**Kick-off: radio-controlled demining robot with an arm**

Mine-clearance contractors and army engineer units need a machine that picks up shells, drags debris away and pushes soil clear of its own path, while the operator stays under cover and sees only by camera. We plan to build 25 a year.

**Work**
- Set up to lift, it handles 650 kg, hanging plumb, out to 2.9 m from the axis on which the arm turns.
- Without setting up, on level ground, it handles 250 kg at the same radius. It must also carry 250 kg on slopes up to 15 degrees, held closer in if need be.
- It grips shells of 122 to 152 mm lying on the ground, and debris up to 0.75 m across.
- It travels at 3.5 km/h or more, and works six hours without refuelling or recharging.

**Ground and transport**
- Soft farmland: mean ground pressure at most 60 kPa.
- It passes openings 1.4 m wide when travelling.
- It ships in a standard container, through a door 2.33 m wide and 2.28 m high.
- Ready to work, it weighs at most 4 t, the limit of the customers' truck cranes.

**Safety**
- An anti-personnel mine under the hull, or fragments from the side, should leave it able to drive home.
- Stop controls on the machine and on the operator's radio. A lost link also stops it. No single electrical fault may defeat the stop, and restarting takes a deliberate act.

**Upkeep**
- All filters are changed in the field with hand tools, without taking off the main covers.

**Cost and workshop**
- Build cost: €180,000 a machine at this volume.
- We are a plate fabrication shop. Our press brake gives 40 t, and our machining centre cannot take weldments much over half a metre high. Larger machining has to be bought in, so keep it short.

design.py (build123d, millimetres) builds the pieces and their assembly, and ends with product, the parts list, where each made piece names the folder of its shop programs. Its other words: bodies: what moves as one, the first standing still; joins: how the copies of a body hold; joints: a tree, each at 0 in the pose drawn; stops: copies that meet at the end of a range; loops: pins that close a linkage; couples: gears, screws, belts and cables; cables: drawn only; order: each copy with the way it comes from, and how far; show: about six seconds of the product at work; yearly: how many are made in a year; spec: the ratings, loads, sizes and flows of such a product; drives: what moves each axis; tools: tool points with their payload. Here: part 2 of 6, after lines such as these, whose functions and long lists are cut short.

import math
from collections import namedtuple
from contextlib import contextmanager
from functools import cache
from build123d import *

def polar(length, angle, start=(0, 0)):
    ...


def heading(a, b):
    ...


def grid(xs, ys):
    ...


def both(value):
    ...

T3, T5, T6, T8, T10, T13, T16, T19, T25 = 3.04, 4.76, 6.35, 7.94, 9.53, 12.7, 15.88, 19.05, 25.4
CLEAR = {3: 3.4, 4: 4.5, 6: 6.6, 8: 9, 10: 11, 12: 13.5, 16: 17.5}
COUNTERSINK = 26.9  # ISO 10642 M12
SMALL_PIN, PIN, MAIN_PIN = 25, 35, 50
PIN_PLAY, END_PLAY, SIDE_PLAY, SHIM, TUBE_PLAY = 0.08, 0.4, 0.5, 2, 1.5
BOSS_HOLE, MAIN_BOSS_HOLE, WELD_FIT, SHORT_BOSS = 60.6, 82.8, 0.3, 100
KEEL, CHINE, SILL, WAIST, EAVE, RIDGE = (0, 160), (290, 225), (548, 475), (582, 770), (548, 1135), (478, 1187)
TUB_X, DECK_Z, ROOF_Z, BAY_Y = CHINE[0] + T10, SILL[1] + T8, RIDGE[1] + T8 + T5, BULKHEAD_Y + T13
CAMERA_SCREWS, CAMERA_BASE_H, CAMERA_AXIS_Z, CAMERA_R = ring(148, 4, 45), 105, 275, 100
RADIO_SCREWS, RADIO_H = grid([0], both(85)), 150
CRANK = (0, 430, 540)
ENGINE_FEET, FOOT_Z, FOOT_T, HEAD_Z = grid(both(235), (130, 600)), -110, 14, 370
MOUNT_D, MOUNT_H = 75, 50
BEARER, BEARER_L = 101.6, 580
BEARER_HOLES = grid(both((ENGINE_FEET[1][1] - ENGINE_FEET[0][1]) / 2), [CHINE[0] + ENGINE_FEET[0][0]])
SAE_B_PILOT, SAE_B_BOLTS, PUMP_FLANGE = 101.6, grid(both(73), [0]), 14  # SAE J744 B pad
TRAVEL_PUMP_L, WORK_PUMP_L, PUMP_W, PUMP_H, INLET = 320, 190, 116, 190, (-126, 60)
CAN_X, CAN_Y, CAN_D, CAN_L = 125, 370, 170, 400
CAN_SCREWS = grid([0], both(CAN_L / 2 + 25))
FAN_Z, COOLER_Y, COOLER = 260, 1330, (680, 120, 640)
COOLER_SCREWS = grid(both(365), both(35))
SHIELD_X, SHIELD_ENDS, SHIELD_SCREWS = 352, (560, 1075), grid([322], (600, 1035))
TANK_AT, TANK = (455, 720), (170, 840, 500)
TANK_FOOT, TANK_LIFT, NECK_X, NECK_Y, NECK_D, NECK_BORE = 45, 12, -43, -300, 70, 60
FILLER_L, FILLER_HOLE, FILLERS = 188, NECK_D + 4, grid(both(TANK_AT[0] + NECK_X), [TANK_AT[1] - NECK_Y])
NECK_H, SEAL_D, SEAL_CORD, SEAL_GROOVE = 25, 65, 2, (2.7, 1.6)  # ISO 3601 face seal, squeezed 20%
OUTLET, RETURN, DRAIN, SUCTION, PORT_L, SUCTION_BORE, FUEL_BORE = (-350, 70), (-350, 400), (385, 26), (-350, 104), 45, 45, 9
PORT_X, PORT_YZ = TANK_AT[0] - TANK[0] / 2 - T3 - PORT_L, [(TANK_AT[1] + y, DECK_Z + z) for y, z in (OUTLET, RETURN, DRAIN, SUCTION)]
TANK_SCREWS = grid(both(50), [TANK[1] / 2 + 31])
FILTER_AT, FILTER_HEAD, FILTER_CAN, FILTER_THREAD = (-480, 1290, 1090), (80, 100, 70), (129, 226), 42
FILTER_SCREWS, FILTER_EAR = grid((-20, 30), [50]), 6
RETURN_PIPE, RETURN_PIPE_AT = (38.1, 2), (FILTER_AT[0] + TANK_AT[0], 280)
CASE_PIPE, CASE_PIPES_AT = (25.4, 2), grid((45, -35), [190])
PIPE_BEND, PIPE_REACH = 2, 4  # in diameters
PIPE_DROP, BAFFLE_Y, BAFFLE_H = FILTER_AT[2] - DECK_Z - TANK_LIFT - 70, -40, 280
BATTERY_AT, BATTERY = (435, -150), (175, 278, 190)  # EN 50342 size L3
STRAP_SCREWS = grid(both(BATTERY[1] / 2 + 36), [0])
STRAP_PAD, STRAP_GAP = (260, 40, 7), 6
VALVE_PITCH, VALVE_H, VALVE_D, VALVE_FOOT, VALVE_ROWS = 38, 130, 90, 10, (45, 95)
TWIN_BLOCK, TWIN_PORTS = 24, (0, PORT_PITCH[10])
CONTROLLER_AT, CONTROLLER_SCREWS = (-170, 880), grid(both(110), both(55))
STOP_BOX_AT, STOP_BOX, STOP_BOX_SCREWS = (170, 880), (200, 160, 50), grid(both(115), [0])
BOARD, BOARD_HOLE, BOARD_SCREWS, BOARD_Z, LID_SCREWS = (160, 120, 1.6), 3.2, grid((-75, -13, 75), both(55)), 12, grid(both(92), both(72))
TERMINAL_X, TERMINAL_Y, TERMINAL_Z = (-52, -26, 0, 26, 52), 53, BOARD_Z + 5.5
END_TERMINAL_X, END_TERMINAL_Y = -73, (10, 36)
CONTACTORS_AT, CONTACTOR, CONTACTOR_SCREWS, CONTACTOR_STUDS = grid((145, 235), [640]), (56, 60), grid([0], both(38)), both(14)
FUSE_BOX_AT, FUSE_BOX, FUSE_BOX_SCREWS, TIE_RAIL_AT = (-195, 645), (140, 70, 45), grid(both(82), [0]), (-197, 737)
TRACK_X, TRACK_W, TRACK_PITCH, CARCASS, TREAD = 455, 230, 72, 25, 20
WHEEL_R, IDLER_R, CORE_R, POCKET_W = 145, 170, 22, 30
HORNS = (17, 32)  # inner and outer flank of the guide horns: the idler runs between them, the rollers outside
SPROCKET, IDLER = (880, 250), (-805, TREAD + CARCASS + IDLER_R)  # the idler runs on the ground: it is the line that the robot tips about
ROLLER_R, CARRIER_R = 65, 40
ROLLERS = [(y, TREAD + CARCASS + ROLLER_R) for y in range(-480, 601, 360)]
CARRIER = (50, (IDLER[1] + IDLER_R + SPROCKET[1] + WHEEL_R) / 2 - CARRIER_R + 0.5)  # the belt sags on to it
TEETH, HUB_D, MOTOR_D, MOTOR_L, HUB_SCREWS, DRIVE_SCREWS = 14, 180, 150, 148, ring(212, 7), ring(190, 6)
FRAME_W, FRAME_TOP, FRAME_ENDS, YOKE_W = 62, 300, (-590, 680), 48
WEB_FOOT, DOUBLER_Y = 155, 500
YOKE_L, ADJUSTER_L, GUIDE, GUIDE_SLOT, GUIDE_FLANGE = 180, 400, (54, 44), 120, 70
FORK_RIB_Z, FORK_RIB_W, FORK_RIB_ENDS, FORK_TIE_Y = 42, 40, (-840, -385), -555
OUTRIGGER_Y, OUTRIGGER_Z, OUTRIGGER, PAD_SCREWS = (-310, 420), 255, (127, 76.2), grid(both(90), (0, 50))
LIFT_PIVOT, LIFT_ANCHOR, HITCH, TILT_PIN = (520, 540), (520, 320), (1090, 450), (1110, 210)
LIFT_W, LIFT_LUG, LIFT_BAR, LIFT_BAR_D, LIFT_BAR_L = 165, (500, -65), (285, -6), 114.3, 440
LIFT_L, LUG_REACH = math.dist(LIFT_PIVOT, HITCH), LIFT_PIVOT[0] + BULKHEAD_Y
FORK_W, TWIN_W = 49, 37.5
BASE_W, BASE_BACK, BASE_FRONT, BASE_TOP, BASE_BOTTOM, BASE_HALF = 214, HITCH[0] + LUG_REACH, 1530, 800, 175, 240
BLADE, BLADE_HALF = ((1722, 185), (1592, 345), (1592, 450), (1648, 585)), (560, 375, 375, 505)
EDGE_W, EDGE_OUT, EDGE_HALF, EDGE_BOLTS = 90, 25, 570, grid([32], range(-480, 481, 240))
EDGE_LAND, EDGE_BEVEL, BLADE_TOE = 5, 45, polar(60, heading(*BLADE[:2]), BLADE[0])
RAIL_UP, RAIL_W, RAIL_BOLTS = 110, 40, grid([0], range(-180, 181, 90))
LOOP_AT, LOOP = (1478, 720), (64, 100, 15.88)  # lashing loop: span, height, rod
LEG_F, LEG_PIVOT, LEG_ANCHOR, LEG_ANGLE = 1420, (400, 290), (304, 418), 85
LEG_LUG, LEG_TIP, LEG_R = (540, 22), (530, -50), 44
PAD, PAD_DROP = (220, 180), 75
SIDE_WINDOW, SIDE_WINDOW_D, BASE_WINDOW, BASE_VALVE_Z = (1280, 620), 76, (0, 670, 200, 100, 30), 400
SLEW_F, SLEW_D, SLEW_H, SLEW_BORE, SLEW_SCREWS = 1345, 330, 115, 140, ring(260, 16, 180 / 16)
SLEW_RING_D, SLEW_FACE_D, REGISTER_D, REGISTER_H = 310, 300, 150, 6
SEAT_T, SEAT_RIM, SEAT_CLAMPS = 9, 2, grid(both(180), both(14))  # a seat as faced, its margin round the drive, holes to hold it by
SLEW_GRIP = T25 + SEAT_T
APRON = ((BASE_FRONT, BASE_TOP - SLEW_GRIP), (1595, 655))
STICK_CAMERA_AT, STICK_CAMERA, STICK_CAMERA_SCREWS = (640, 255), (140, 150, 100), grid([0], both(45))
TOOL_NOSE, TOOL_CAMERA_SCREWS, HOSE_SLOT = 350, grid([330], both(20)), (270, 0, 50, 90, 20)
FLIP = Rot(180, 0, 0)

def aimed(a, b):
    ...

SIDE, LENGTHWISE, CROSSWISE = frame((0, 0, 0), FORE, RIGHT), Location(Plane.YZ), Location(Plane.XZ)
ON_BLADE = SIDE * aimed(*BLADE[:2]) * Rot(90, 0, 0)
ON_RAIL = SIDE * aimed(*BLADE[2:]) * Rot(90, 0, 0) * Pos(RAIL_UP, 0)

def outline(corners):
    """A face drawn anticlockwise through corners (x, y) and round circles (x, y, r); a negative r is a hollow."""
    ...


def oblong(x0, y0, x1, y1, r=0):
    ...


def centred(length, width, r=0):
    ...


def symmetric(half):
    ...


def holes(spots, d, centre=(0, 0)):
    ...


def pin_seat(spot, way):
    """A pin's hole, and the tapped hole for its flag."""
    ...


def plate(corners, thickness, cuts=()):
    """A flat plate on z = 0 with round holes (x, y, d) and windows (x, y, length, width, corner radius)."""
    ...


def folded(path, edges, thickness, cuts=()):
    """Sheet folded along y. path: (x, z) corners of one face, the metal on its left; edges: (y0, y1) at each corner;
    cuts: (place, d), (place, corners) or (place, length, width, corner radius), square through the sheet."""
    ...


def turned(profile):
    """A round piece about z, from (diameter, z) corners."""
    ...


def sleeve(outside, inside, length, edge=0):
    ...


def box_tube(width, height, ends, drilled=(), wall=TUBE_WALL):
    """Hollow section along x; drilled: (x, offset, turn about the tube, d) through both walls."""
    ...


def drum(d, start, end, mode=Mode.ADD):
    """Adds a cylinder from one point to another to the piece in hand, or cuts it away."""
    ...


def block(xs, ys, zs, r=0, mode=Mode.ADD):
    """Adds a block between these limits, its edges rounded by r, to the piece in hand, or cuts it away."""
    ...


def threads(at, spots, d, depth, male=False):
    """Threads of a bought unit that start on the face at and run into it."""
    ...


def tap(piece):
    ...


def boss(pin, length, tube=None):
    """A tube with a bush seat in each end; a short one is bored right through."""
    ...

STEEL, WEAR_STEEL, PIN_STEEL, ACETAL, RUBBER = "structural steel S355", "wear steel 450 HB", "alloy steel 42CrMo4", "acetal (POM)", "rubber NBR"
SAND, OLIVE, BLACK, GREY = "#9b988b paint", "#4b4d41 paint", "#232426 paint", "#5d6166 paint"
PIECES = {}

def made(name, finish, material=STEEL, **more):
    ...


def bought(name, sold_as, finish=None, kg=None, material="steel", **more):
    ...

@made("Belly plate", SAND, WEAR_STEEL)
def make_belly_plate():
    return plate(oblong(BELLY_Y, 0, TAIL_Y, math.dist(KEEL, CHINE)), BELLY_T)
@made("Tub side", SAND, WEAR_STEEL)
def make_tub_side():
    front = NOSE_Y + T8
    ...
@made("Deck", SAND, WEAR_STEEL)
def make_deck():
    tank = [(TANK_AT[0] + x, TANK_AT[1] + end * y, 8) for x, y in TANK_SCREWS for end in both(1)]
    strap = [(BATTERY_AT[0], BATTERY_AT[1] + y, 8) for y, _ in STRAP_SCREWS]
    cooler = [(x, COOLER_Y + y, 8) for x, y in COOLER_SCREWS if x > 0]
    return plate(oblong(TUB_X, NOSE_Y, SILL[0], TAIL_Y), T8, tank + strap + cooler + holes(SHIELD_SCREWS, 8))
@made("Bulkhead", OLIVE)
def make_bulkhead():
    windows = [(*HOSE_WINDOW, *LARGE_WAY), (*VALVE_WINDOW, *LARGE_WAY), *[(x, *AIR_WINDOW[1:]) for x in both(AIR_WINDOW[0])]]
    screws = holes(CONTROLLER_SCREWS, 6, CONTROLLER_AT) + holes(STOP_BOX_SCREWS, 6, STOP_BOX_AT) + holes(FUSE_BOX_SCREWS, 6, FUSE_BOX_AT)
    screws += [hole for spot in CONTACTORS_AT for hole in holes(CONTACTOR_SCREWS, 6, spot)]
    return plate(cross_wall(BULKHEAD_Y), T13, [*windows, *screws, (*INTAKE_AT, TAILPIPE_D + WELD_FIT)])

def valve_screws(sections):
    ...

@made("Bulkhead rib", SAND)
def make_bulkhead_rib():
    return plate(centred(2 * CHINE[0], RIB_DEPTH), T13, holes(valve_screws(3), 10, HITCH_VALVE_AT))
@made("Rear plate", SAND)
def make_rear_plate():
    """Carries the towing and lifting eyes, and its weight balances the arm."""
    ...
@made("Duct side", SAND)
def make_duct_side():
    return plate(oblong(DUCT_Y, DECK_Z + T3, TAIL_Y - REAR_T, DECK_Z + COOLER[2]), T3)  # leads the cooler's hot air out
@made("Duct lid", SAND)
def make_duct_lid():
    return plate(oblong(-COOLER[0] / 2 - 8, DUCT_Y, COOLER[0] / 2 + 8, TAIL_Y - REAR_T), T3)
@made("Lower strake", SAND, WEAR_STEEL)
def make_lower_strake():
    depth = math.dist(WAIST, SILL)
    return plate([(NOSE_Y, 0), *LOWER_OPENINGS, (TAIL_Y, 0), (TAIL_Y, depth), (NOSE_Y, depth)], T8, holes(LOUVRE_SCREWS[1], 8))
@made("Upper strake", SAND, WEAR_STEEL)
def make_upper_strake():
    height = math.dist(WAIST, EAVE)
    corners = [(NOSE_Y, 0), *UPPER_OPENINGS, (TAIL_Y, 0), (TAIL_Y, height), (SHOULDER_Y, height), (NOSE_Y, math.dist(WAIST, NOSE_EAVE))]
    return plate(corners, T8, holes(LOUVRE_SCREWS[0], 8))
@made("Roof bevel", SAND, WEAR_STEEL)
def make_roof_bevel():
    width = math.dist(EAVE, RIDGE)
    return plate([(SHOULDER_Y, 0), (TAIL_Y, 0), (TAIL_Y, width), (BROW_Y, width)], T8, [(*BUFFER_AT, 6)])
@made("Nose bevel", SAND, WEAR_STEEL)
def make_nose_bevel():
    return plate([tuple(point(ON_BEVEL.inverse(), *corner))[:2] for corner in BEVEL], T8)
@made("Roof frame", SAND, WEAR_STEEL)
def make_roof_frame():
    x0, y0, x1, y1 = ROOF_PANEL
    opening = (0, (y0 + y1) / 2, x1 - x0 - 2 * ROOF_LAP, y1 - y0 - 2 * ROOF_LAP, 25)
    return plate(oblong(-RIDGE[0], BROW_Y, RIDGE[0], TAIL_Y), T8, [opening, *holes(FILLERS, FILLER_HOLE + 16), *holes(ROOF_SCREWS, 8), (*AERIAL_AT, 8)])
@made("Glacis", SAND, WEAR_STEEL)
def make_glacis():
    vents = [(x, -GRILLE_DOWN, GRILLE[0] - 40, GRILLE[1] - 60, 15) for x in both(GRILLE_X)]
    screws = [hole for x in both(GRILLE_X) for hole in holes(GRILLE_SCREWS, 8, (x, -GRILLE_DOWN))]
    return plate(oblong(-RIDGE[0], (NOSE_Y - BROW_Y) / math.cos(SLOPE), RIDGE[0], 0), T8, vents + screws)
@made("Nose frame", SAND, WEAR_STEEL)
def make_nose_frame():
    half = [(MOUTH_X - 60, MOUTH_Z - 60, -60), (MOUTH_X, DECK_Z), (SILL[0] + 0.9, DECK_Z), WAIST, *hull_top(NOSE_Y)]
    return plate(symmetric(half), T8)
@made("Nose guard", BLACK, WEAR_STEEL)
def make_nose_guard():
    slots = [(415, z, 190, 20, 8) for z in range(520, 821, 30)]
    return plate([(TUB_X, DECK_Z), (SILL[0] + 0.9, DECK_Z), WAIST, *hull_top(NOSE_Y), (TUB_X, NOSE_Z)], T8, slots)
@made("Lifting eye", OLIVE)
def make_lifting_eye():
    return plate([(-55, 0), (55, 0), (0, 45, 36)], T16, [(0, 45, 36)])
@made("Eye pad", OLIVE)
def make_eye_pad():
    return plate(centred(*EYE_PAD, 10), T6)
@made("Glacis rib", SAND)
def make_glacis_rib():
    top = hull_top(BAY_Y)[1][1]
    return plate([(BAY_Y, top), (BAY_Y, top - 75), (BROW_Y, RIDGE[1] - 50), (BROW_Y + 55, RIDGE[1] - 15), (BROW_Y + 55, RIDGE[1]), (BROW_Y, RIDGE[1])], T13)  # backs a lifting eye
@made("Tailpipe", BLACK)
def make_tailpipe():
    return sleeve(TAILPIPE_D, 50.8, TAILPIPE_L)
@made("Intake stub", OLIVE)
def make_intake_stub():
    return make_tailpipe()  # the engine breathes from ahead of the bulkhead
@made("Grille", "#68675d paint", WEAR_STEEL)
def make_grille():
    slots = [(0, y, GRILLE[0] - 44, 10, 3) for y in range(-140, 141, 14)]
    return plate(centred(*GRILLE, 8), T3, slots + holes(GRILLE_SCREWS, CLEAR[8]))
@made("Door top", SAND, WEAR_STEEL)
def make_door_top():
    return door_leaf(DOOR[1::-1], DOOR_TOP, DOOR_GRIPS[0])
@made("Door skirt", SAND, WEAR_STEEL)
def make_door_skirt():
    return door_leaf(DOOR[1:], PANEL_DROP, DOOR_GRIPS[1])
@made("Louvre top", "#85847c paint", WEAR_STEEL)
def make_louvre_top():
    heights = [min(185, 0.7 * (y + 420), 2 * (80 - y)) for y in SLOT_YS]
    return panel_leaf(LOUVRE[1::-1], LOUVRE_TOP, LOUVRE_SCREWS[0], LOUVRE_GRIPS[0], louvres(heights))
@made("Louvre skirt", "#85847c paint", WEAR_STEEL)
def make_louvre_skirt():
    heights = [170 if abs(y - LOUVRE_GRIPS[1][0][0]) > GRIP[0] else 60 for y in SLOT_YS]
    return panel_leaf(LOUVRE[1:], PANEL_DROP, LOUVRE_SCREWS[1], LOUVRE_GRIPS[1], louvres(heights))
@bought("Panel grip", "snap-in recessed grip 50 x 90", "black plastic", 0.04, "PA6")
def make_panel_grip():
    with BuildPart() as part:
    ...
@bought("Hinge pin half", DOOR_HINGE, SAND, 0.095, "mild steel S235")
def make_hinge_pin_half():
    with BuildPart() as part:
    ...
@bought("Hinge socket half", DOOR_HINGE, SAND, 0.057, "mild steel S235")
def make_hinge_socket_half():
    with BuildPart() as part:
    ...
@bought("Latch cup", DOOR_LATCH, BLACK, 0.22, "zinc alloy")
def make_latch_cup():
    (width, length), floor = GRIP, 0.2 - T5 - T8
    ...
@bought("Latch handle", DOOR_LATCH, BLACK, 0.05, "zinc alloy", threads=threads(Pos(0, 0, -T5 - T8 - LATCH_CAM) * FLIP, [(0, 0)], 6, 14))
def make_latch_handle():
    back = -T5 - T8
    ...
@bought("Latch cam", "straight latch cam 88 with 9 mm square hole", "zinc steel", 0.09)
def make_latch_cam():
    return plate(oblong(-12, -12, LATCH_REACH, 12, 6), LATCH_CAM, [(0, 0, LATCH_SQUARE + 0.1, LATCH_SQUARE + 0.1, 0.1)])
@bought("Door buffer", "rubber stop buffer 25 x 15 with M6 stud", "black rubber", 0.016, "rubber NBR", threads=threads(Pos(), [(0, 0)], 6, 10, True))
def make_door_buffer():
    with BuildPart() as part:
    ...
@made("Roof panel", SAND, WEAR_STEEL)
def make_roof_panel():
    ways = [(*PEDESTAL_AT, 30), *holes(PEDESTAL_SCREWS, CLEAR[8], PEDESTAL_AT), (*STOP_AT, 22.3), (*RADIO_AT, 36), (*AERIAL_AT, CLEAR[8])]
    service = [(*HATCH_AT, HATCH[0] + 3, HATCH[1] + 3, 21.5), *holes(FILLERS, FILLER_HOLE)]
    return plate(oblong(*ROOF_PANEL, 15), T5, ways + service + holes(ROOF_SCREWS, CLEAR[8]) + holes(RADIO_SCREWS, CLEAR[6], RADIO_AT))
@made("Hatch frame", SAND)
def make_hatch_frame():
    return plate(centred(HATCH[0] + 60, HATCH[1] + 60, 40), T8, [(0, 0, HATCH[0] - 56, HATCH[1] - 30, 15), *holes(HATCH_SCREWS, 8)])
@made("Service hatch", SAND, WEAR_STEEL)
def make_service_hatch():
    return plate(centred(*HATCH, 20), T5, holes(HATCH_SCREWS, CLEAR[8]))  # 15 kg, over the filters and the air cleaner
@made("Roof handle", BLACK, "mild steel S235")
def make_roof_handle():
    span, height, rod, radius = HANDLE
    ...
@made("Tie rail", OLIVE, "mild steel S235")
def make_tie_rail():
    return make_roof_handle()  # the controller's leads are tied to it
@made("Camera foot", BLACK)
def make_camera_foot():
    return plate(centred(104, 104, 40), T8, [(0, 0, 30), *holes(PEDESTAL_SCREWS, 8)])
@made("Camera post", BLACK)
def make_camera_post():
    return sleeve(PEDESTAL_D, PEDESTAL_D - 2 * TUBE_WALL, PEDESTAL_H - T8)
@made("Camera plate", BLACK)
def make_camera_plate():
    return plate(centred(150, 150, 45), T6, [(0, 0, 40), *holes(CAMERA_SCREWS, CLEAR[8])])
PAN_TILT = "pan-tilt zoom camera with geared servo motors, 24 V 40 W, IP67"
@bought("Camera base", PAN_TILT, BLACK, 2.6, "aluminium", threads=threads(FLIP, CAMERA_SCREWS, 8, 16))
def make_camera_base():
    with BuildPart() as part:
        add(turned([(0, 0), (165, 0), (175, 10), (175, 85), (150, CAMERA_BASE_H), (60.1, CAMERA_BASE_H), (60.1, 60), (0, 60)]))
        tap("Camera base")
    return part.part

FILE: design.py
@bought("Camera yoke", PAN_TILT, BLACK, 2.2, "aluminium")
def make_camera_yoke():
    with BuildPart() as part:
        with BuildSketch(Plane.YZ):
            add(outline([(-45, 150), (45, 150), (0, CAMERA_AXIS_Z, 68)]))
        extrude(amount=104, both=True)
        fillet(part.edges().group_by(Axis.X)[0] + part.edges().group_by(Axis.X)[-1], 22)
        block(both(70.3), both(80), (170, 400), mode=Mode.SUBTRACT)
        drum(120, (0, 0, CAMERA_BASE_H + 0.2), (0, 0, 160))
        drum(60, (0, 0, 60.1), (0, 0, 110))
        drum(40.1, (-90, 0, CAMERA_AXIS_Z), (90, 0, CAMERA_AXIS_Z), Mode.SUBTRACT)
    return part.part


@bought("Camera head", PAN_TILT, BLACK, 2.4, "aluminium")
def make_camera_head():
    with BuildPart() as part:
        Sphere(CAMERA_R, rotation=(0, 90, 0))
        block(both(70), (-88, CAMERA_R + 1), both(CAMERA_R + 1), mode=Mode.INTERSECT)
        drum(40, (-89, 0, 0), (89, 0, 0))
        drum(72, (0, -90, 0), (0, -82, 0), Mode.SUBTRACT)
        block(both(36), (-90, -66), (-64, -52), mode=Mode.SUBTRACT)  # lamp slot
    return part.part


@bought("Camera window", PAN_TILT, "#b9c0c4 plastic", 0.04, "glass")
def make_camera_window():
    return sleeve(72, 0, 4)


@bought("Stick camera", "armoured zoom camera with lamp, 24 V 15 W, IP67", BLACK, 2.5, "aluminium", threads=threads(FLIP, STICK_CAMERA_SCREWS, 8, 16))
def make_stick_camera():
    length, width, depth = STICK_CAMERA
    with BuildPart() as part:
        block(both(length / 2), both(width / 2), (0, depth), 5)
        for y in both(36):
            drum(52, (length / 2 - 12, y, depth / 2), (length / 2, y, depth / 2), Mode.SUBTRACT)
        for y, z in grid(both(width / 2 - 14), (14, depth - 14)):
            drum(10, (-length / 2 - 5, y, z), (-length / 2, y, z))  # screw heads of the back cover
        tap("Stick camera")
    return part.part


@bought("Tool camera", "round work camera with ring lamp, 24 V 12 W, IP68", "#3b3e44 paint", 1.4, "aluminium", threads=threads(Pos(-TOOL_NOSE, 0), TOOL_CAMERA_SCREWS, 12, 22))
def make_tool_camera():
    with BuildPart() as part:
        drum(108, (4, 0, -35), (100, 0, -35))
        fillet(part.edges().filter_by(GeomType.CIRCLE), 8)
        drum(84, (96, 0, -35), (100, 0, -35), Mode.SUBTRACT)
        block((-40, 14), both(34), (-50, 0))
        tap("Tool camera")
    return part.part


@bought("Radio", "radio receiver and video transmitter with two stop contacts and a start contact, 24 V 30 W, IP67", BLACK, 1.6, "aluminium", threads=threads(Pos(0, 0, RADIO_H), [(-20, 40)], 8, 18))
def make_radio():
    with BuildPart() as part:
        block(both(40), both(65), (0, RADIO_H), 6)
        block(both(25), both(97), (0, 5))
        with Locations(*RADIO_SCREWS):
            Hole(CLEAR[6] / 2)
        tap("Radio")
    return part.part


@bought("Aerial", "stub aerial with M8 stud", "black plastic", 0.12, "PA6", threads=threads(Pos(), [(0, 0)], 8, 14, True))
def make_aerial():
    return turned([(0, -14), (8, -14), (8, 0), (26, 0), (26, 14), (12, 24), (12, 60), (20, 66), (18, 150), (0, 154)])


@bought("Warning lamp", "amber LED warning lamp with M8 stud, 24 V 6 W", "#e39a45 plastic", 0.25, "PC", threads=threads(Pos(), [(0, 0)], 8, 10, True))
def make_warning_lamp():
    with BuildPart() as part:
        drum(56, (0, 0, 0), (0, 0, 40))
        fillet(part.edges().sort_by(Axis.Z)[-1], 22)
        tap("Warning lamp")
    return part.part


STOP_BUTTON = "emergency stop button 22 mm, 60 mm head, twist release, 2 NC"


@bought("Stop button", STOP_BUTTON, "red plastic", 0.07, "PA6", threads=threads(Pos(), [(0, 0)], 22, 13, True))
def make_stop_button():
    with BuildPart() as part:
        add(turned([(0, -13), (22, -13), (22, 0), (29.5, 0), (29.5, 11), (18, 11), (18, 20), (60, 20), (60, 39), (0, 39)]))
        fillet(part.edges().sort_by(Axis.Z)[-1], 10)
        block(both(7), both(7), (-47, -13))
    return part.part


@bought("Stop button nut", "fixing ring M22 x 1.5", "grey plastic", 0.004, "PA6", threads=threads(Pos(0, 0, 6), [(0, 0)], 22, 6))
def make_stop_button_nut():
    return sleeve(29, 22, 6)


@bought("Isolator", "battery isolator switch, lockable, 24 V 250 A", "red plastic", 0.3, "PA6")
def make_isolator():
    with BuildPart() as part:
        add(plate([(-34, 0, 11), (0, 0, 27), (34, 0, 11), (0, 0, 27)], 4, holes(grid(both(34), [0]), CLEAR[6])))
        drum(40, (0, 0, -55), (0, 0, 16))
        block(both(6), both(26), (15, 36), 3)
    return part.part


@bought("Battery", "AGM battery 12 V 70 Ah, size L3", "black plastic", 20.5, "PP")
def make_battery():
    width, length, height = BATTERY
    with BuildPart() as part:
        block(both(width / 2), both(length / 2), (0, height), 7)
        for y in both(105):
            drum(18, (-55, y, height), (-55, y, height + 18))
    return part.part


@made("Battery stop", SAND)
def make_battery_stop():
    return plate(centred(16, 120), T13)


@made("Battery strap", BLACK)
def make_battery_strap():
    x, top = BATTERY[1] / 2 + 0.5, BATTERY[2] + STRAP_GAP
    path = [(-x - 52, 0), (-x, 0), (-x, top), (x, top), (x, 0), (x + 52, 0)]
    return folded(path, [both(20)] * 6, T3, [(Pos(*p), CLEAR[8]) for p in STRAP_SCREWS])


@made("Strap pad", "black rubber", RUBBER)
def make_strap_pad():
    return plate(centred(*STRAP_PAD[:2]), STRAP_PAD[2])  # the strap squeezes it on to the battery


@bought("Controller", "mobile machine controller, 24 V, CAN, 16 PWM outputs 3 A, IP67", "aluminium", 1.6, "aluminium")
def make_controller():
    with BuildPart() as part:
        add(plate(centred(244, 150, 8), 4, holes(CONTROLLER_SCREWS, CLEAR[6])))
        block(both(98), both(72), (0, 46), 4)
        for y in both(1):
            block(both(75), (70 * y, 92 * y), (12, 40), 3)  # keyed plugs
        for x in range(-80, 81, 20):
            block((x - 2, x + 2), both(60), (45, 54))
    return part.part


@bought("Fuse box", "sealed fuse box with 250 A main fuse, 80 A alternator fuse, 20 A feed and drive fuses and minus bar, 32 V", "black plastic", 0.5, "PA6-GF30")
def make_fuse_box():
    length, width, height = FUSE_BOX
    with BuildPart() as part:
        block(both(length / 2), both(width / 2), (0, height), 4)
        add(plate(centred(length + 44, 30, 6), 4, holes(FUSE_BOX_SCREWS, CLEAR[6])))
    return part.part


@bought("Contactor", "sealed DC contactor 50 A with mirror contact and terminal boots, suppressed coil 24 V (18 to 32) 4 W", "black plastic", 0.35, "PA6-GF30")
def make_contactor():
    d, height = CONTACTOR
    with BuildPart() as part:
        add(plate([(*CONTACTOR_SCREWS[0], 9), (0, 0, d / 2 + 1), (*CONTACTOR_SCREWS[1], 9), (0, 0, d / 2 + 1)], 4, holes(CONTACTOR_SCREWS, CLEAR[6])))
        drum(d, (0, 0, 0), (0, 0, height - 12))
        for x in CONTACTOR_STUDS:
            drum(16, (x, 0, 0), (x, 0, height))
    return part.part


STOP_CASE = "die-cast box 200 x 160 x 50 with clear lid, gasket and cable glands, IP66"


@bought("Stop box", STOP_CASE, GREY, 0.7, "aluminium", threads=threads(Pos(0, 0, BOARD_Z), BOARD_SCREWS, 3, 8) + threads(Pos(0, 0, STOP_BOX[2]), LID_SCREWS, 4, 12))
def make_stop_box():
    length, width, height = STOP_BOX
    with BuildPart() as part:
        add(plate(centred(length, width, 8), height))
        block(both(length / 2 - 3), both(width / 2 - 3), (3, height), mode=Mode.SUBTRACT)
        add(plate(centred(length + 54, 40, 8), 3, holes(STOP_BOX_SCREWS, CLEAR[6])))
        for spots, d, top in ((BOARD_SCREWS, 7, BOARD_Z), (LID_SCREWS, 14, height)):
            for spot in spots:
                drum(d, (*spot, 0), (*spot, top))
        for x in TERMINAL_X:
            drum(7.5, (x, -width, TERMINAL_Z), (x, width, TERMINAL_Z), Mode.SUBTRACT)
        for y in END_TERMINAL_Y:
            drum(7.5, (-length, y, TERMINAL_Z), (END_TERMINAL_X, y, TERMINAL_Z), Mode.SUBTRACT)
        tap("Stop box")
    return part.part


@bought("Stop box lid", STOP_CASE, "clear", 0.12, "PC")
def make_stop_box_lid():
    return plate(centred(*STOP_BOX[:2], 8), T3, holes(LID_SCREWS, CLEAR[4]))


@made("Stop board", "green", "FR4")
def make_stop_board():
    return plate(centred(*BOARD[:2]), BOARD[2], holes(BOARD_SCREWS, BOARD_HOLE))


# ---------------------------------------------------------------- power pack
ENGINE_THREADS = threads(Rot(90, 0, 0), SAE_B_BOLTS, 12, 24) + [t for x in both(CAN_X) for t in threads(Pos(x, CAN_Y, HEAD_Z), CAN_SCREWS, 10, 20)]


@bought("Engine", "four-cylinder turbo diesel engine 55 kW with fan, starter, 24 V alternator and SAE B pump drive", GREY, 275, "cast iron", threads=ENGINE_THREADS)
def make_engine():
    with BuildPart() as part:
        drum(404, (0, 12, 0), (0, 95, 0))  # SAE 4 flywheel housing
        drum(220, (0, 0, 0), (0, 12, 0))
        block(both(150), (90, 670), (-130, 260), 15)  # crankcase
        block(both(120), (200, 640), (-270, -110), 25)  # sump
        block(both(170), (110, 650), (240, HEAD_Z), 15)  # head and manifolds
        for x, y in ENGINE_FEET:
            block((x * 0.6, x * 1.14), (y - 32, y + 32), (FOOT_Z, FOOT_Z + FOOT_T))
            drum(CLEAR[12], (x, y, FOOT_Z), (x, y, FOOT_Z + FOOT_T), Mode.SUBTRACT)
        drum(100, (-190, 190, 20), (-190, 400, 20))  # starter
        drum(130, (-205, 400, 170), (-205, 550, 170))  # alternator
        drum(140, (225, 290, 280), (225, 450, 280))  # turbocharger
        for y in (150, 260):
            drum(90, (-208, y, 200), (-208, y, 350))  # fuel and oil filters, high on the cold side
        drum(160, (0, 660, 0), (0, 715, 0))  # crank pulley
        drum(130, (0, 640, FAN_Z), (0, 800, FAN_Z))
        with Locations(Pos(0, 775, FAN_Z) * Rot(90, 0, 0)):
            with PolarLocations(140, 7):
                Box(180, 80, 4, rotation=(30, 0, 0))
        drum(SAE_B_PILOT + 0.1, (0, 0, 0), (0, 11, 0), Mode.SUBTRACT)
        tap("Engine")
    return part.part


@bought("Engine mount", "rubber buffer mount 75 x 50 M12, stud 27 mm and tapped hole", "black rubber", 0.48, "steel and rubber",
        threads=threads(Pos(), [(0, 0)], 12, 27, True) + threads(Pos(0, 0, MOUNT_H), [(0, 0)], 12, 18))
def make_engine_mount():
    with BuildPart() as part:
        drum(MOUNT_D, (0, 0, 0), (0, 0, MOUNT_H))
        tap("Engine mount")
    return part.part


@made("Engine bearer", SAND)
def make_engine_bearer():
    with BuildPart() as part:
        with BuildSketch(Plane.YZ):
            Polygon((0, 0), (BEARER, 0), (BEARER, T10), (T10, T10), (T10, BEARER), (0, BEARER), align=None)
        extrude(amount=BEARER_L / 2, both=True)
        with Locations(*BEARER_HOLES):
            Hole(CLEAR[12] / 2)
    return part.part


def pump(name, length, sections):
    """Piston pump that runs from its flange at y = 0 towards -y."""
    with BuildPart() as part:
        drum(SAE_B_PILOT, (0, 0, 0), (0, 9, 0))
        with BuildSketch(Plane.XZ):
            add(outline([(*SAE_B_BOLTS[0], 16), (0, 0, 62), (*SAE_B_BOLTS[1], 16), (0, 0, 62)]))
            with Locations(*SAE_B_BOLTS):
                Circle(CLEAR[12] / 2, mode=Mode.SUBTRACT)
        extrude(amount=PUMP_FLANGE)
        block(both(PUMP_W / 2), (-length, -PUMP_FLANGE + 1), both(PUMP_H / 2), 14)
        for k in range(sections):
            y = -length * (k + 0.5) / sections
            drum(44, (-85, y, PUMP_H / 2 + 12), (85, y, PUMP_H / 2 + 12))  # control coils
        if "threads" in PIECES[name]:
            block(both(90), (-length, -length + 28), both(60))  # through drive
            drum(SAE_B_PILOT + 0.1, (0, -length, 0), (0, -length + 11, 0), Mode.SUBTRACT)
            tap(name)
    return part.part


@bought("Travel pump", "tandem closed-loop piston pump 2 x 28 cm3 with charge pump and brake valve, 24 V control", BLACK, 54, "cast iron", threads=threads(Pos(0, -TRAVEL_PUMP_L) * Rot(90, 0, 0), SAE_B_BOLTS, 12, 24))
def make_travel_pump():
    return pump("Travel pump", TRAVEL_PUMP_L, 2)


@bought("Work pump", "piston pump 35 cm3 with 24 V flow control, 90 L/min, 180 bar working, 250 bar cut-off", BLACK, 21, "cast iron")
def make_work_pump():
    y, z = -WORK_PUMP_L / 2, PORT_YZ[3][1] - CRANK[2]
    with BuildPart() as part:
        add(pump("Work pump", WORK_PUMP_L, 1))
        block((INLET[0] - 34, 0), (y - 34, y + 34), (z - 34, z + 34), 12)  # suction elbow on an SAE J518 2 inch flange
        drum(51, (INLET[0], y, z), (INLET[0], y + INLET[1], z))
    return part.part


def canister(bands):
    with BuildPart() as part:
        z = CAN_D / 2 + 12
        drum(CAN_D, (0, -CAN_L / 2, z), (0, CAN_L / 2, z))
        fillet(part.edges().filter_by(GeomType.CIRCLE), 18)
        add(plate(centred(50, CAN_L + 84, 8), 6, holes(CAN_SCREWS, CLEAR[10])))
        for y in bands:
            drum(CAN_D + 6, (0, y - 12, z), (0, y + 12, z))
            block(both(22), (y - 12, y + 12), (3, 20))
    return part.part


@bought("Silencer", "exhaust silencer with catalyst and band clamps", "stainless steel", 16, "stainless steel")
def make_silencer():
    return canister(both(120))


@made("Silencer shield", "zinc steel")
def make_silencer_shield():
    return folded([(0, CAN_D + 35), (0, 0), (CAN_X + 28, 0)], [both(CAN_L / 2 + 42)] * 3, T3, [(Pos(CAN_X, y), CLEAR[10]) for _, y in CAN_SCREWS])


@made("Tank shield", "zinc steel")
def make_tank_shield():
    return folded([(TUB_X + 3, 0), (SHIELD_X, 0), (SHIELD_X, 620)], [SHIELD_ENDS] * 3, T3, [(Pos(*spot), CLEAR[8]) for spot in SHIELD_SCREWS])


@bought("Air cleaner", "two-stage air cleaner in a steel can, with band clamps", BLACK, 5)
def make_air_cleaner():
    return canister((-140, 0, 140))


@bought("Cooler", "cooler pack for water and oil, with cold-start bypass and fan shroud", "aluminium", 48, "aluminium")
def make_cooler():
    width, depth, height = COOLER
    fan = CRANK[2] + FAN_Z - DECK_Z
    with BuildPart() as part:
        block(both(width / 2), both(depth / 2), (0, height), 6)
        add(plate(centred(width + 90, depth - 14, 8), 6, holes(COOLER_SCREWS, CLEAR[8])))
        drum(510, (0, -depth / 2 - 70, fan), (0, -depth / 2, fan))
        drum(490, (0, -depth / 2 - 70, fan), (0, -depth / 2, fan), Mode.SUBTRACT)
        for x in range(-300, 301, 30):
            block((x - 9, x + 9), (depth / 2 - 8, depth / 2), (60, height - 60), mode=Mode.SUBTRACT)
    return part.part


def tank_shell(cuts=()):
    half, top = TANK[0] / 2, TANK_LIFT + TANK[2]
    cuts = [(Pos(x, y, top), d) for x, y, d in (*holes(grid([NECK_X], both(NECK_Y)), NECK_BORE), *cuts)]
    return folded([(-half, TANK_LIFT), (half, TANK_LIFT), (half, top), (-half, top)], [both(TANK[1] / 2)] * 4, T3, cuts)


@made("Tank shell", GREY)
def make_tank_shell():
    return tank_shell()


@made("Oil tank shell", GREY)
def make_oil_tank_shell():
    pipes = holes([RETURN_PIPE_AT], RETURN_PIPE[0] + WELD_FIT) + holes(CASE_PIPES_AT, CASE_PIPE[0] + WELD_FIT)
    return tank_shell([(-x, -y, d) for x, y, d in pipes])


@made("Tank baffle", "steel")
def make_tank_baffle():
    """A weir between the drop pipes and the suction port: the oil rises over it and sheds its air. Its clipped corners let the tank drain."""
    x = (TANK[0] - T3) / 2
    return plate(symmetric([(x - 20, 0), (x, 20), (x, BAFFLE_H)]), T3)


def drop_pipe(d, wall):
    """Rises from near the tank's floor, and turns to +y for its hose."""
    with BuildPart() as part:
        with BuildLine():
            FilletPolyline((0, 0, -PIPE_DROP), (0, 0, 0), (0, PIPE_REACH * d, 0), radius=PIPE_BEND * d)
        with BuildSketch(Plane.XY.offset(-PIPE_DROP)):
            Circle(d / 2)
            Circle(d / 2 - wall, mode=Mode.SUBTRACT)
        sweep()
    return part.part


@made("Return pipe", GREY, "mild steel S235")
def make_return_pipe():
    return drop_pipe(*RETURN_PIPE)  # 90 L/min leave it at 1.6 m/s, under the oil


@made("Case drain pipe", GREY, "mild steel S235")
def make_case_drain_pipe():
    return drop_pipe(*CASE_PIPE)


RETURN_FILTER = "spin-on return filter 250 L/min, 10 micron, with 1.7 bar bypass and clogging gauge"
ON_FILTER_SEAT = Pos(0, 0, -FILTER_HEAD[2] / 2)
ON_FILTER_EAR = Pos(0, FILTER_HEAD[1] / 2) * CROSSWISE


@bought("Filter head", RETURN_FILTER, "aluminium", 1.3, "aluminium", threads=threads(ON_FILTER_SEAT, [(0, 0)], FILTER_THREAD, 18, True))
def make_filter_head():
    width, length, height = FILTER_HEAD
    (x0, z), (x1, _) = FILTER_SCREWS
    with BuildPart() as part:
        block(both(width / 2), both(length / 2), both(height / 2), 5)
        drum(FILTER_CAN[0], (0, 0, -height / 2), (0, 0, 8 - height / 2))
        add(ON_FILTER_EAR * plate(oblong(x0 - 12, 0, x1 + 12, z + 12, 8), FILTER_EAR, holes(FILTER_SCREWS, CLEAR[8])))
        tap("Filter head")
    return part.part


@bought("Filter can", RETURN_FILTER, "white paint", 1.5, threads=threads(Pos(), [(0, 0)], FILTER_THREAD, 24))
def make_filter_can():
    with BuildPart() as part:
        drum(FILTER_CAN[0], (0, 0, 0), (0, 0, -FILTER_CAN[1]))
        fillet(part.edges().sort_by(Axis.Z)[0], 15)
        tap("Filter can")
    return part.part


@made("Filter bracket", SAND)
def make_filter_bracket():
    x, z = -FILTER_AT[0], FILTER_AT[2]
    wall = WAIST[0] + (EAVE[0] - WAIST[0]) * (z - WAIST[1]) / (EAVE[1] - WAIST[1])
    return plate([(x - 55, z), (wall, z), EAVE, RIDGE, (x - 55, RIDGE[1])], T13, [(x - u, z + v, 8) for u, v in FILTER_SCREWS])


def tank_wall(cuts):
    return plate(oblong(-TANK[1] / 2, TANK_LIFT, TANK[1] / 2, TANK_LIFT + TANK[2]), T3, [*cuts, (*DRAIN, FUEL_BORE + 3)])


@made("Tank wall", GREY)
def make_tank_wall():
    return tank_wall(holes([OUTLET, RETURN], FUEL_BORE + 3))


@made("Oil tank wall", GREY)
def make_oil_tank_wall():
    return tank_wall([(*SUCTION, SUCTION_BORE + 3)])


@made("Filler pipe", GREY)
def make_filler_pipe():
    return sleeve(69.85, 69.85 - 2 * T5, FILLER_L)


@made("Tank end", GREY)
def make_tank_end():
    cuts = [(Pos(y - TANK[1] / 2, x), CLEAR[8]) for x, y in TANK_SCREWS]
    return folded([(0, TANK_LIFT + TANK[2] + 5), (0, 0), (TANK_FOOT + T3, 0)], [both(TANK[0] / 2 + 6)] * 3, T3, cuts)


@bought("Tank neck", "weld-on filler neck M60 x 2", GREY, 0.2, STEEL, threads=threads(Pos(0, 0, NECK_H), [(0, 0)], NECK_BORE, NECK_H))
def make_tank_neck():
    with BuildPart() as part:
        add(sleeve(NECK_D, NECK_BORE, NECK_H))
        with BuildSketch(Plane.XZ):
            with Locations((SEAL_D / 2, NECK_H - SEAL_GROOVE[1] / 2)):
                Rectangle(*SEAL_GROOVE)
        revolve(axis=Axis.Z, mode=Mode.SUBTRACT)
    return part.part


@bought("Tank seal", "O-ring 63 x 2, NBR 70", "black rubber", 0.001, "rubber NBR")
def make_tank_seal():
    with BuildPart() as part:
        Torus(SEAL_D / 2, SEAL_CORD / 2)
    return part.part


def hose_tail(d, bore):
    """A collar to weld on, and a beaded tail for a clamped hose of this inside diameter."""
    return turned([(bore, 0), (d + 11, 0), (d + 11, 6), (d, 6), (d, PORT_L - 7), (d + 2, PORT_L - 5), (d - 1, PORT_L), (bore, PORT_L)])


@bought("Oil port", "weld-on beaded hose tail 51", GREY, 0.21, STEEL)
def make_oil_port():
    return hose_tail(51, SUCTION_BORE)  # 115 L/min pass at 1.2 m/s


@bought("Fuel port", "weld-on beaded hose tail 13", GREY, 0.04, STEEL)
def make_fuel_port():
    return hose_tail(13, FUEL_BORE)


@bought("Drain cock", "capped drain valve M22 x 1.5 with hose tail 13", "zinc steel", 0.18, threads=threads(Pos(), [(0, 0)], 22, 22, True))
def make_drain_cock():
    with BuildPart() as part:
        add(turned([(0, -55), (13, -55), (13, -22), (22, -22), (22, 24), (19, 26), (0, 26)]))
        with BuildSketch():
            RegularPolygon(13.5, 6, major_radius=False)
        extrude(amount=10)
    return part.part


@bought("Tank cap", "screw-in filler cap M60 x 2 with breather and strainer", "black plastic", 0.2, "PA6", threads=threads(Pos(), [(0, 0)], NECK_BORE, 18, True))
def make_tank_cap():
    return turned([(0, -110), (44, -110), (48, -22), (NECK_BORE, -18), (NECK_BORE, 0), (72, 0), (72, 16), (62, 22), (0, 22)])


@bought("Tank filter", "screw-in fuel tank filter M60 x 2 with ultrasonic level sender", "black plastic", 0.9, "PA6", threads=threads(Pos(), [(0, 0)], NECK_BORE, 18, True))
def make_tank_filter():
    return turned([(0, -110), (52, -110), (52, -22), (NECK_BORE, -18), (NECK_BORE, 0), (70, 0), (70, 10), (0, 10)])


@bought("Level sender", "screw-in ultrasonic oil level and temperature sender M60 x 2", "black plastic", 0.2, "PA6", threads=threads(Pos(), [(0, 0)], NECK_BORE, 18, True))
def make_level_sender():
    return turned([(0, -18), (NECK_BORE, -18), (NECK_BORE, 0), (70, 0), (70, 10), (0, 10)])


def valve_bank(sections, twin=False):
    """Work ports face -y, in two rows; the coils face +y. twin: a block on the last section doubles its ports for a pair of cylinders."""
    half = sections * VALVE_PITCH / 2
    with BuildPart() as part:
        add(plate(centred(2 * half + 56, VALVE_D, 6), VALVE_FOOT, holes(valve_screws(sections), CLEAR[10])))
        block(both(half - 3), both(VALVE_D / 2 - 3), (5, VALVE_H - 3))
        for k in range(sections):
            x = (k + 0.5) * VALVE_PITCH - half
            block((x - 18, x + 18), both(VALVE_D / 2), (5, VALVE_H))
            for z in VALVE_ROWS:
                drum(32, (x, VALVE_D / 2, z), (x, VALVE_D / 2 + 50, z))  # coils
        if twin:
            block((x + TWIN_PORTS[0] - 16, x + TWIN_PORTS[1] + 16), (-VALVE_D / 2 - TWIN_BLOCK, -VALVE_D / 2), (VALVE_ROWS[0] - 18, VALVE_ROWS[1] + 18))
    return part.part

@bought("Hitch valve", "proportional valve bank, inlet with relief and unloading valves and 2 sections with CAN module, 24 V, 90 L/min", "#2f3a78 paint", 14, "cast iron")
def make_hitch_valve():
    return valve_bank(3, twin=True)


@bought("Base valve", "proportional valve bank, 3 sections with CAN module, 24 V, 40 L/min", "#2f3a78 paint", 13, "cast iron")
def make_base_valve():
    return valve_bank(3)


@bought("Arm valve", "proportional valve bank, 7 sections with CAN module, 210 bar reliefs for the shoulder, and reliefs with suction valves for the wrist at 90 bar (bore side) and 120 bar (rod side), 24 V, 90 L/min", "#2f3a78 paint", 28, "cast iron")
def make_arm_valve():
    return valve_bank(7, twin=True)


# ---------------------------------------------------------------- tracks
def track_loop(grow):
    return [(*c, r + grow) for c, r in ((IDLER, IDLER_R), (ROLLERS[-1], ROLLER_R), (SPROCKET, WHEEL_R))]


@bought("Track", "steel-cored rubber track belt 230 x 72 x 62", "black rubber", 91, "rubber")
def make_track():
    cord = TEETH * TRACK_PITCH / math.tau - WHEEL_R  # the depth of the pitch line
    path = outline(track_loop(cord)).faces()[0].outer_wire()
    count, first = 2 * round(path.length / TRACK_PITCH), path.param_at_point(polar(WHEEL_R + cord, 0, SPROCKET))
    stations = [aimed(tuple(path @ t)[:2], tuple(path @ t + path % t)) for t in [(first + k / count) % 1 for k in range(count)]]
    with BuildPart() as part:
        with BuildSketch():
            add(outline(track_loop(CARCASS)))
            add(outline(track_loop(0)), mode=Mode.SUBTRACT)
        extrude(amount=TRACK_W / 2, both=True)
        with BuildSketch():  # pockets for the sprocket's teeth, between the steel cores
            add(outline(track_loop(CARCASS + 1)))
            with Locations(*[at * Pos(0, cord - CORE_R + 1) for at in stations[::2]]):
                Circle(CORE_R, mode=Mode.SUBTRACT)
        extrude(amount=POCKET_W / 2, both=True, mode=Mode.SUBTRACT)
        for row, side in enumerate(both(1)):
            beside = Plane.XY.offset(HORNS[0] * side)
            with BuildSketch(beside):  # staggered tread bars
                with Locations(*[at * Pos(0, cord - CARCASS - TREAD / 2) for at in stations[row::2]]):
                    Rectangle(36, TREAD + 8)
                add(outline(track_loop(CARCASS + TREAD)), mode=Mode.INTERSECT)
            extrude(amount=(TRACK_W / 2 - HORNS[0]) * side)
            with BuildSketch(beside):  # guide horns
                with Locations(*[at * Pos(0, cord + 8) for at in stations[::2]]):
                    Trapezoid(32, 24, 72)
            extrude(amount=(HORNS[1] - HORNS[0]) * side)
    return part.part


ADJUSTER_Y = IDLER[0] + YOKE_L + T16


def track_side(tail, cuts):
    corners = [(IDLER[0] - 30, IDLER[1], 58), (*ROLLERS[0], 32), (*ROLLERS[-1], 32), *tail, (FRAME_ENDS[1], FRAME_TOP),
               (CARRIER[0] + 70, FRAME_TOP), (*CARRIER, 24), (CARRIER[0] - 70, FRAME_TOP), (FRAME_ENDS[0], FRAME_TOP)]
    windows = [(y, 215, 110, 44, 20) for y in (-450, -90, 270)]
    return plate(corners, T10, [(*IDLER, GUIDE_SLOT, GUIDE[1] + 0.6, 6), *holes([*ROLLERS, CARRIER], CLEAR[16]), *windows, *cuts])


DRIVE_SEAT = [(*SPROCKET, MOTOR_D + 0.4), *holes(DRIVE_SCREWS, CLEAR[12], SPROCKET)]


@made("Outer track plate", "#4f473b paint")
def make_outer_track_plate():
    return track_side([(FRAME_ENDS[1], WEB_FOOT - 10)], [])


@made("Inner track plate", OLIVE)
def make_inner_track_plate():
    return track_side([(*SPROCKET, 122)], DRIVE_SEAT)


@made("Drive doubler", OLIVE)
def make_drive_doubler():
    top = FRAME_TOP - 8  # welded all round, it carries the final drive into the frame's box
    return plate([(DOUBLER_Y, top), (DOUBLER_Y, WEB_FOOT - 15), (FRAME_ENDS[1] - 40, WEB_FOOT - 15), (FRAME_ENDS[1], 104), (*SPROCKET, 114), (FRAME_ENDS[1], top)], T16, DRIVE_SEAT)


@made("Track frame top", OLIVE)
def make_track_frame_top():
    return plate(oblong(-FRAME_W, FRAME_ENDS[0], FRAME_W, FRAME_ENDS[1]), T10)


@made("Track frame web", OLIVE)
def make_track_frame_web():
    return plate(oblong(-FRAME_W, WEB_FOOT - IDLER[1], FRAME_W, FRAME_TOP - T10 - IDLER[1]), T16, [(0, 0, CLEAR[16])])


@made("Fork rib", "#4f473b paint")
def make_fork_rib():
    front, rear = FORK_RIB_ENDS  # two make a channel of each side of the idler's fork, against the side load of a turn
    return plate([(0, front), (15, front), (FORK_RIB_W, front + 110), (FORK_RIB_W, rear - 70), (10, rear), (0, rear)], T13)


@made("Fork tie", OLIVE)
def make_fork_tie():
    return plate(oblong(-FRAME_W, ROLLERS[0][1] - IDLER[1], FRAME_W, FRAME_TOP - T10 - IDLER[1]), T16, [(0, 0, 80)])  # boxes the fork's root, round the adjuster


@made("Outrigger", OLIVE)
def make_outrigger():
    return box_tube(*OUTRIGGER, (0, TRACK_X - FRAME_W - T10 - TUB_X - T16))


@made("Outrigger pad", OLIVE)
def make_outrigger_pad():
    return plate(oblong(-116, -50, 116, 76, 10), T16, holes(PAD_SCREWS, 16))


@made("Yoke arm", OLIVE)
def make_yoke_arm():
    return plate([(0, 0, 36), (YOKE_L, -36), (YOKE_L, 36)], T13, [(0, 0, CLEAR[16])])


@made("Yoke bridge", OLIVE)
def make_yoke_bridge():
    return plate(centred(2 * YOKE_W + T13, 72), T16, [(0, 0, 16)])


@made("Idler guide", "zinc steel")
def make_idler_guide():
    return plate(centred(*GUIDE, 6), T13, [(0, 0, CLEAR[16])])


@made("Guide flange", "#4f473b paint")
def make_guide_flange():
    return plate(centred(GUIDE_FLANGE, GUIDE_FLANGE, 8), T10, [(0, 0, CLEAR[16])])  # laps the slot, so that the fork cannot spread


@bought("Track adjuster", "grease track adjuster with enclosed recoil pack, 20 kN", BLACK, 11,
        threads=threads(Pos(), [(0, 0)], 16, 16, True) + threads(Pos(0, 0, ADJUSTER_L), [(0, 0)], 16, 34))
def make_track_adjuster():
    with BuildPart() as part:
        add(turned([(0, 0), (36, 0), (36, 60), (56, 60), (56, 130), (76, 130), (76, ADJUSTER_L - 20), (50, ADJUSTER_L - 20), (50, ADJUSTER_L), (0, ADJUSTER_L)]))
        tap("Track adjuster")
    return part.part


FINAL_DRIVE = "hydraulic travel motor with planetary gearbox 40:1 and spring brake, 3 kN m"


@bought("Travel motor", FINAL_DRIVE, BLACK, 24, "cast iron", threads=threads(Pos(0, 0, -FRAME_W) * FLIP, DRIVE_SCREWS, 12, 22))
def make_travel_motor():
    with BuildPart() as part:
        add(turned([(0, -MOTOR_L), (MOTOR_D - 10, -MOTOR_L), (MOTOR_D, 5 - MOTOR_L), (MOTOR_D, -FRAME_W), (220, -FRAME_W), (220, -36), (130, -36), (130, 40), (0, 40)]))
        tap("Travel motor")
    return part.part


@bought("Travel hub", FINAL_DRIVE, BLACK, 20, "cast iron", threads=threads(Pos(0, 0, -T16 / 2), HUB_SCREWS, 12, 22))
def make_travel_hub():
    with BuildPart() as part:
        add(turned([(130.1, -35.8), (236, -35.8), (236, -T16 / 2), (HUB_D, -T16 / 2), (HUB_D, 85), (HUB_D - 20, 95), (0, 95), (0, 40.2), (130.1, 40.2)]))
        tap("Travel hub")
    return part.part


@made("Sprocket", BLACK, WEAR_STEEL)
def make_sprocket():
    with BuildPart() as part:
        with BuildSketch():
            Circle(WHEEL_R + CORE_R)
            with PolarLocations(WHEEL_R + CORE_R + 3, TEETH):
                Circle(CORE_R + 4, mode=Mode.SUBTRACT)
            Circle(HUB_D / 2 + 0.2, mode=Mode.SUBTRACT)
            with Locations(*HUB_SCREWS):
                Circle(CLEAR[12] / 2, mode=Mode.SUBTRACT)
        extrude(amount=T16)
    return part.part


def wheel(half):
    return turned([*half, *[(d, -z) for d, z in reversed(half)]])


def axle(name, half):
    with BuildPart() as part:
        add(wheel([(0, half), (40, half), (40, half - 4), (28, half - 4)]))
        tap(name)
    return part.part


def axle_threads(half):
    return [t for end in (Pos(), FLIP) for t in threads(end * Pos(0, 0, half), [(0, 0)], 16, 28)]


def roller(radius):
    end = FRAME_W - 4.2
    return wheel([(28.1, end), (2 * radius - 2, end), (2 * radius, end - 1), (2 * radius, HORNS[1] + 3), (2 * radius - 46, HORNS[1] + 1)])


TRACK_ROLLER, CARRIER_ROLLER, FRONT_IDLER = "sealed track roller 130 with axle", "sealed carrier roller 80 with axle", "sealed idler 340 with axle"


@bought("Track roller", TRACK_ROLLER, BLACK, 6)
def make_track_roller():
    return roller(ROLLER_R)


@bought("Track roller axle", TRACK_ROLLER, "steel", 0.6, threads=axle_threads(FRAME_W))
def make_track_roller_axle():
    return axle("Track roller axle", FRAME_W)


@bought("Carrier roller", CARRIER_ROLLER, BLACK, 1.4)
def make_carrier_roller():
    return roller(CARRIER_R)


@bought("Carrier roller axle", CARRIER_ROLLER, "steel", 0.6, threads=axle_threads(FRAME_W))
def make_carrier_roller_axle():
    return axle("Carrier roller axle", FRAME_W)


@bought("Idler", FRONT_IDLER, "#4f473b paint", 18.5, "cast steel")
def make_idler():
    rim, end = 2 * IDLER_R, YOKE_W - 4.2
    return wheel([(28.1, end), (80, end), (100, 9), (230, 9), (245, 13), (rim - 6, 13), (rim, 10)])


@bought("Idler axle", FRONT_IDLER, "steel", 0.5, threads=axle_threads(YOKE_W))
def make_idler_axle():
    return axle("Idler axle", YOKE_W)


# ---------------------------------------------------------------- hitch, arm base, blade and stabilisers
@made("Hitch lug", OLIVE)
def make_hitch_lug():
    return plate([(-LUG_REACH, -50), (0, 0, 42), (-LUG_REACH, 50)], T13, pin_seat((0, 0), "hitch"))


@made("Tilt lug", OLIVE)
def make_tilt_lug():
    root = TILT_PIN[0] - BASE_BACK
    return plate([(root, -100), (0, 0, 42), (root, TILT_PIN[1] - BASE_BOTTOM)], T13, pin_seat((0, 0), "tilt"))


@made("Lift arm plate", BLACK)
def make_lift_arm_plate():
    corners = [(0, 0, 46), (*LIFT_BAR, 78), (*LIFT_LUG, 36), (LIFT_L, 0, 46), (400, 196, -150), (*LIFT_BAR, 72)]
    return plate(corners, T10, [(0, 0, BOSS_HOLE), (LIFT_L, 0, BOSS_HOLE), *pin_seat(LIFT_LUG, "lift"), (*LIFT_BAR, LIFT_BAR_D + WELD_FIT)])


@made("Lift bar", BLACK)
def make_lift_bar():
    return sleeve(LIFT_BAR_D, LIFT_BAR_D - 2 * T13, LIFT_BAR_L)  # the torsion tube that carries the slewed arm's roll


@made("Lift bar cap", BLACK)
def make_lift_bar_cap():
    return sleeve(LIFT_BAR_D - T13, 5, T5)  # with a vent for welding


@made("Fork boss", BLACK)
def make_fork_boss():
    return boss(PIN, 2 * (FORK_W - SIDE_PLAY))


@made("Base side", OLIVE)
def make_base_side():
    brow = polar(RAIL_UP + RAIL_W / 2, heading(*BLADE[2:]), BLADE[2])
    back = BASE_BACK + T16
    corners = [(back, BASE_BOTTOM), (1600, BASE_BOTTOM), BLADE_TOE, *BLADE[1:3], brow, (1560, 570), (1560, 630), *reversed(APRON), (back, BASE_TOP - SLEW_GRIP)]
    return plate(corners, T13, [(*SIDE_WINDOW, SIDE_WINDOW_D)])


@made("Base back", OLIVE)
def make_base_back():
    return plate(oblong(-BASE_HALF, BASE_BOTTOM, BASE_HALF, BASE_TOP - SLEW_GRIP), T16, [BASE_WINDOW, *holes(valve_screws(3), 10, (0, BASE_VALVE_Z))])


@made("Base rib", OLIVE)
def make_base_rib():
    return plate(centred(2 * BASE_W, 100), T13)


@made("Base gusset", OLIVE)
def make_base_gusset():
    return plate([(92, 0), (92, -20), (BASE_W, -120), (BASE_W, 0)], T13)


@made("Blade gusset", OLIVE)
def make_blade_gusset():
    return plate([(BASE_W + T13, 0), (490, 0), (490, 20), (BASE_W + T13, 130)], T10)


SLEW_HOLES = [(0, 0, SLEW_BORE), *holes(SLEW_SCREWS, CLEAR[16])]


@made("Base top", OLIVE)
def make_base_top():
    return plate(oblong(-BASE_HALF, SLEW_F - BASE_FRONT, BASE_HALF, SLEW_F - BASE_BACK + 15, 10), T25, SLEW_HOLES)


@made("Slew seat", OLIVE)
def make_slew_seat():
    """A pad under each ring of the slewing drive, welded round its rim and its bore. Face and register are milled after all welding, flat within 0.1"""
    ears, rim = [(*spot, 12) for spot in SEAT_CLAMPS], (0, 0, SLEW_FACE_D / 2 + SEAT_RIM)
    with BuildPart() as part:
        add(plate([ears[1], ears[0], rim, ears[2], ears[3], rim], T13, SLEW_HOLES + holes(SEAT_CLAMPS, CLEAR[6])))
        drum(SLEW_D + 2 * SEAT_RIM, (0, 0, SEAT_T), (0, 0, T13), Mode.SUBTRACT)
        drum(REGISTER_D, (0, 0, SEAT_T - REGISTER_H), (0, 0, SEAT_T), Mode.SUBTRACT)
    return part.part


@made("Apron", "#77786b paint")
def make_apron():
    return plate(oblong(0, -BASE_HALF, math.dist(*APRON) + 10, BASE_HALF, 6), T6, [(35, y, 20, 50, 8) for y in both(160)])


@made("Blade", OLIVE)
def make_blade():
    bolts = [(Rot(0, 0, 90) * ON_BLADE * Pos(*p), CLEAR[12]) for p in EDGE_BOLTS]
    bolts += [(Rot(0, 0, 90) * ON_RAIL * Pos(*p), CLEAR[10]) for p in RAIL_BOLTS]
    windows = [(Rot(0, 0, 90) * ON_RAIL * turn, [(-38, 395, 8), (2, 350, 8), (2, 438, 8)]) for turn in (Pos(), FLIP)]
    return folded(BLADE[::-1], [both(half) for half in BLADE_HALF[::-1]], T8, bolts + windows)


@made("Blade rail", OLIVE)
def make_blade_rail():
    return plate(centred(RAIL_W, 2 * BASE_W), T13, holes(RAIL_BOLTS, 10))


@made("Lashing loop", GREY, "mild steel S235")
def make_lashing_loop():
    span, height, rod = LOOP
    with BuildPart() as part:
        with BuildLine(Plane.YZ):
            Line((-span / 2, 0), (-span / 2, height - span / 2))
            ThreePointArc((-span / 2, height - span / 2), (0, height), (span / 2, height - span / 2))
            Line((span / 2, height - span / 2), (span / 2, 0))
        with BuildSketch(Pos(0, -span / 2)):
            Circle(rod / 2)
        sweep()
    return part.part


@made("Blade lip", "#77786b paint")
def make_blade_lip():
    return plate(oblong(-14, -BLADE_HALF[-1], 32, BLADE_HALF[-1], 4), T10)


@made("Cutting edge", "#77786b paint", WEAR_STEEL)
def make_cutting_edge():
    with BuildPart() as part:
        back = EDGE_W - EDGE_OUT
        add(plate([(-EDGE_OUT, -EDGE_HALF), (0, -EDGE_HALF), (back, back - EDGE_HALF), (back, EDGE_HALF - back), (0, EDGE_HALF), (-EDGE_OUT, EDGE_HALF)], T13))
        with BuildSketch(Plane.XZ):
            Polygon((-EDGE_OUT, EDGE_LAND), polar(40, EDGE_BEVEL, (-EDGE_OUT, EDGE_LAND)), (-EDGE_OUT, 22), align=None)
        extrude(amount=EDGE_HALF, both=True, mode=Mode.SUBTRACT)
        with Locations(*[(*p, T13) for p in EDGE_BOLTS]):
            CounterSinkHole(CLEAR[12] / 2, COUNTERSINK / 2, counter_sink_angle=90)
    return part.part


@made("Stabiliser wing", OLIVE)
def make_stabiliser_wing():
    return plate([(BASE_W + T13, 190), (*LEG_PIVOT, 68), (*LEG_ANCHOR, 46), (BASE_W + T13, 500)], T13, pin_seat(LEG_PIVOT, "wing") + pin_seat(LEG_ANCHOR, "wing"))


@made("Leg plate", OLIVE)
def make_leg_plate():
    return plate([(0, 0, LEG_R), (*LEG_TIP, LEG_R), (*LEG_LUG, 38)], T10, [(0, 0, BOSS_HOLE), (*LEG_TIP, BOSS_HOLE), *pin_seat(LEG_LUG, "leg")])


@made("Leg web", OLIVE)
def make_leg_web():
    return plate(oblong(60, -TWIN_W, 470, TWIN_W), T6, [(x, 0, 90, 44, 16) for x in (140, 265, 390)])


@made("Foot pad", "#5a4c40 paint")
def make_foot_pad():
    return plate(centred(*PAD, 25), T10)


@made("Foot ear", OLIVE)
def make_foot_ear():
    return plate([(-85, -PAD_DROP), (85, -PAD_DROP), (0, 0, 36)], T13, pin_seat((0, 0), "foot"))


SLEW_DRIVE = "worm slewing drive 62:1 with 100 cm3 hydraulic motor, 8 kN m, tilting moment 45 kN m, 16 x M16 and a spigot on each ring"
WORM, SPIGOT_D, SPIGOT_H = (-185, 52), REGISTER_D - 0.1, REGISTER_H - 1
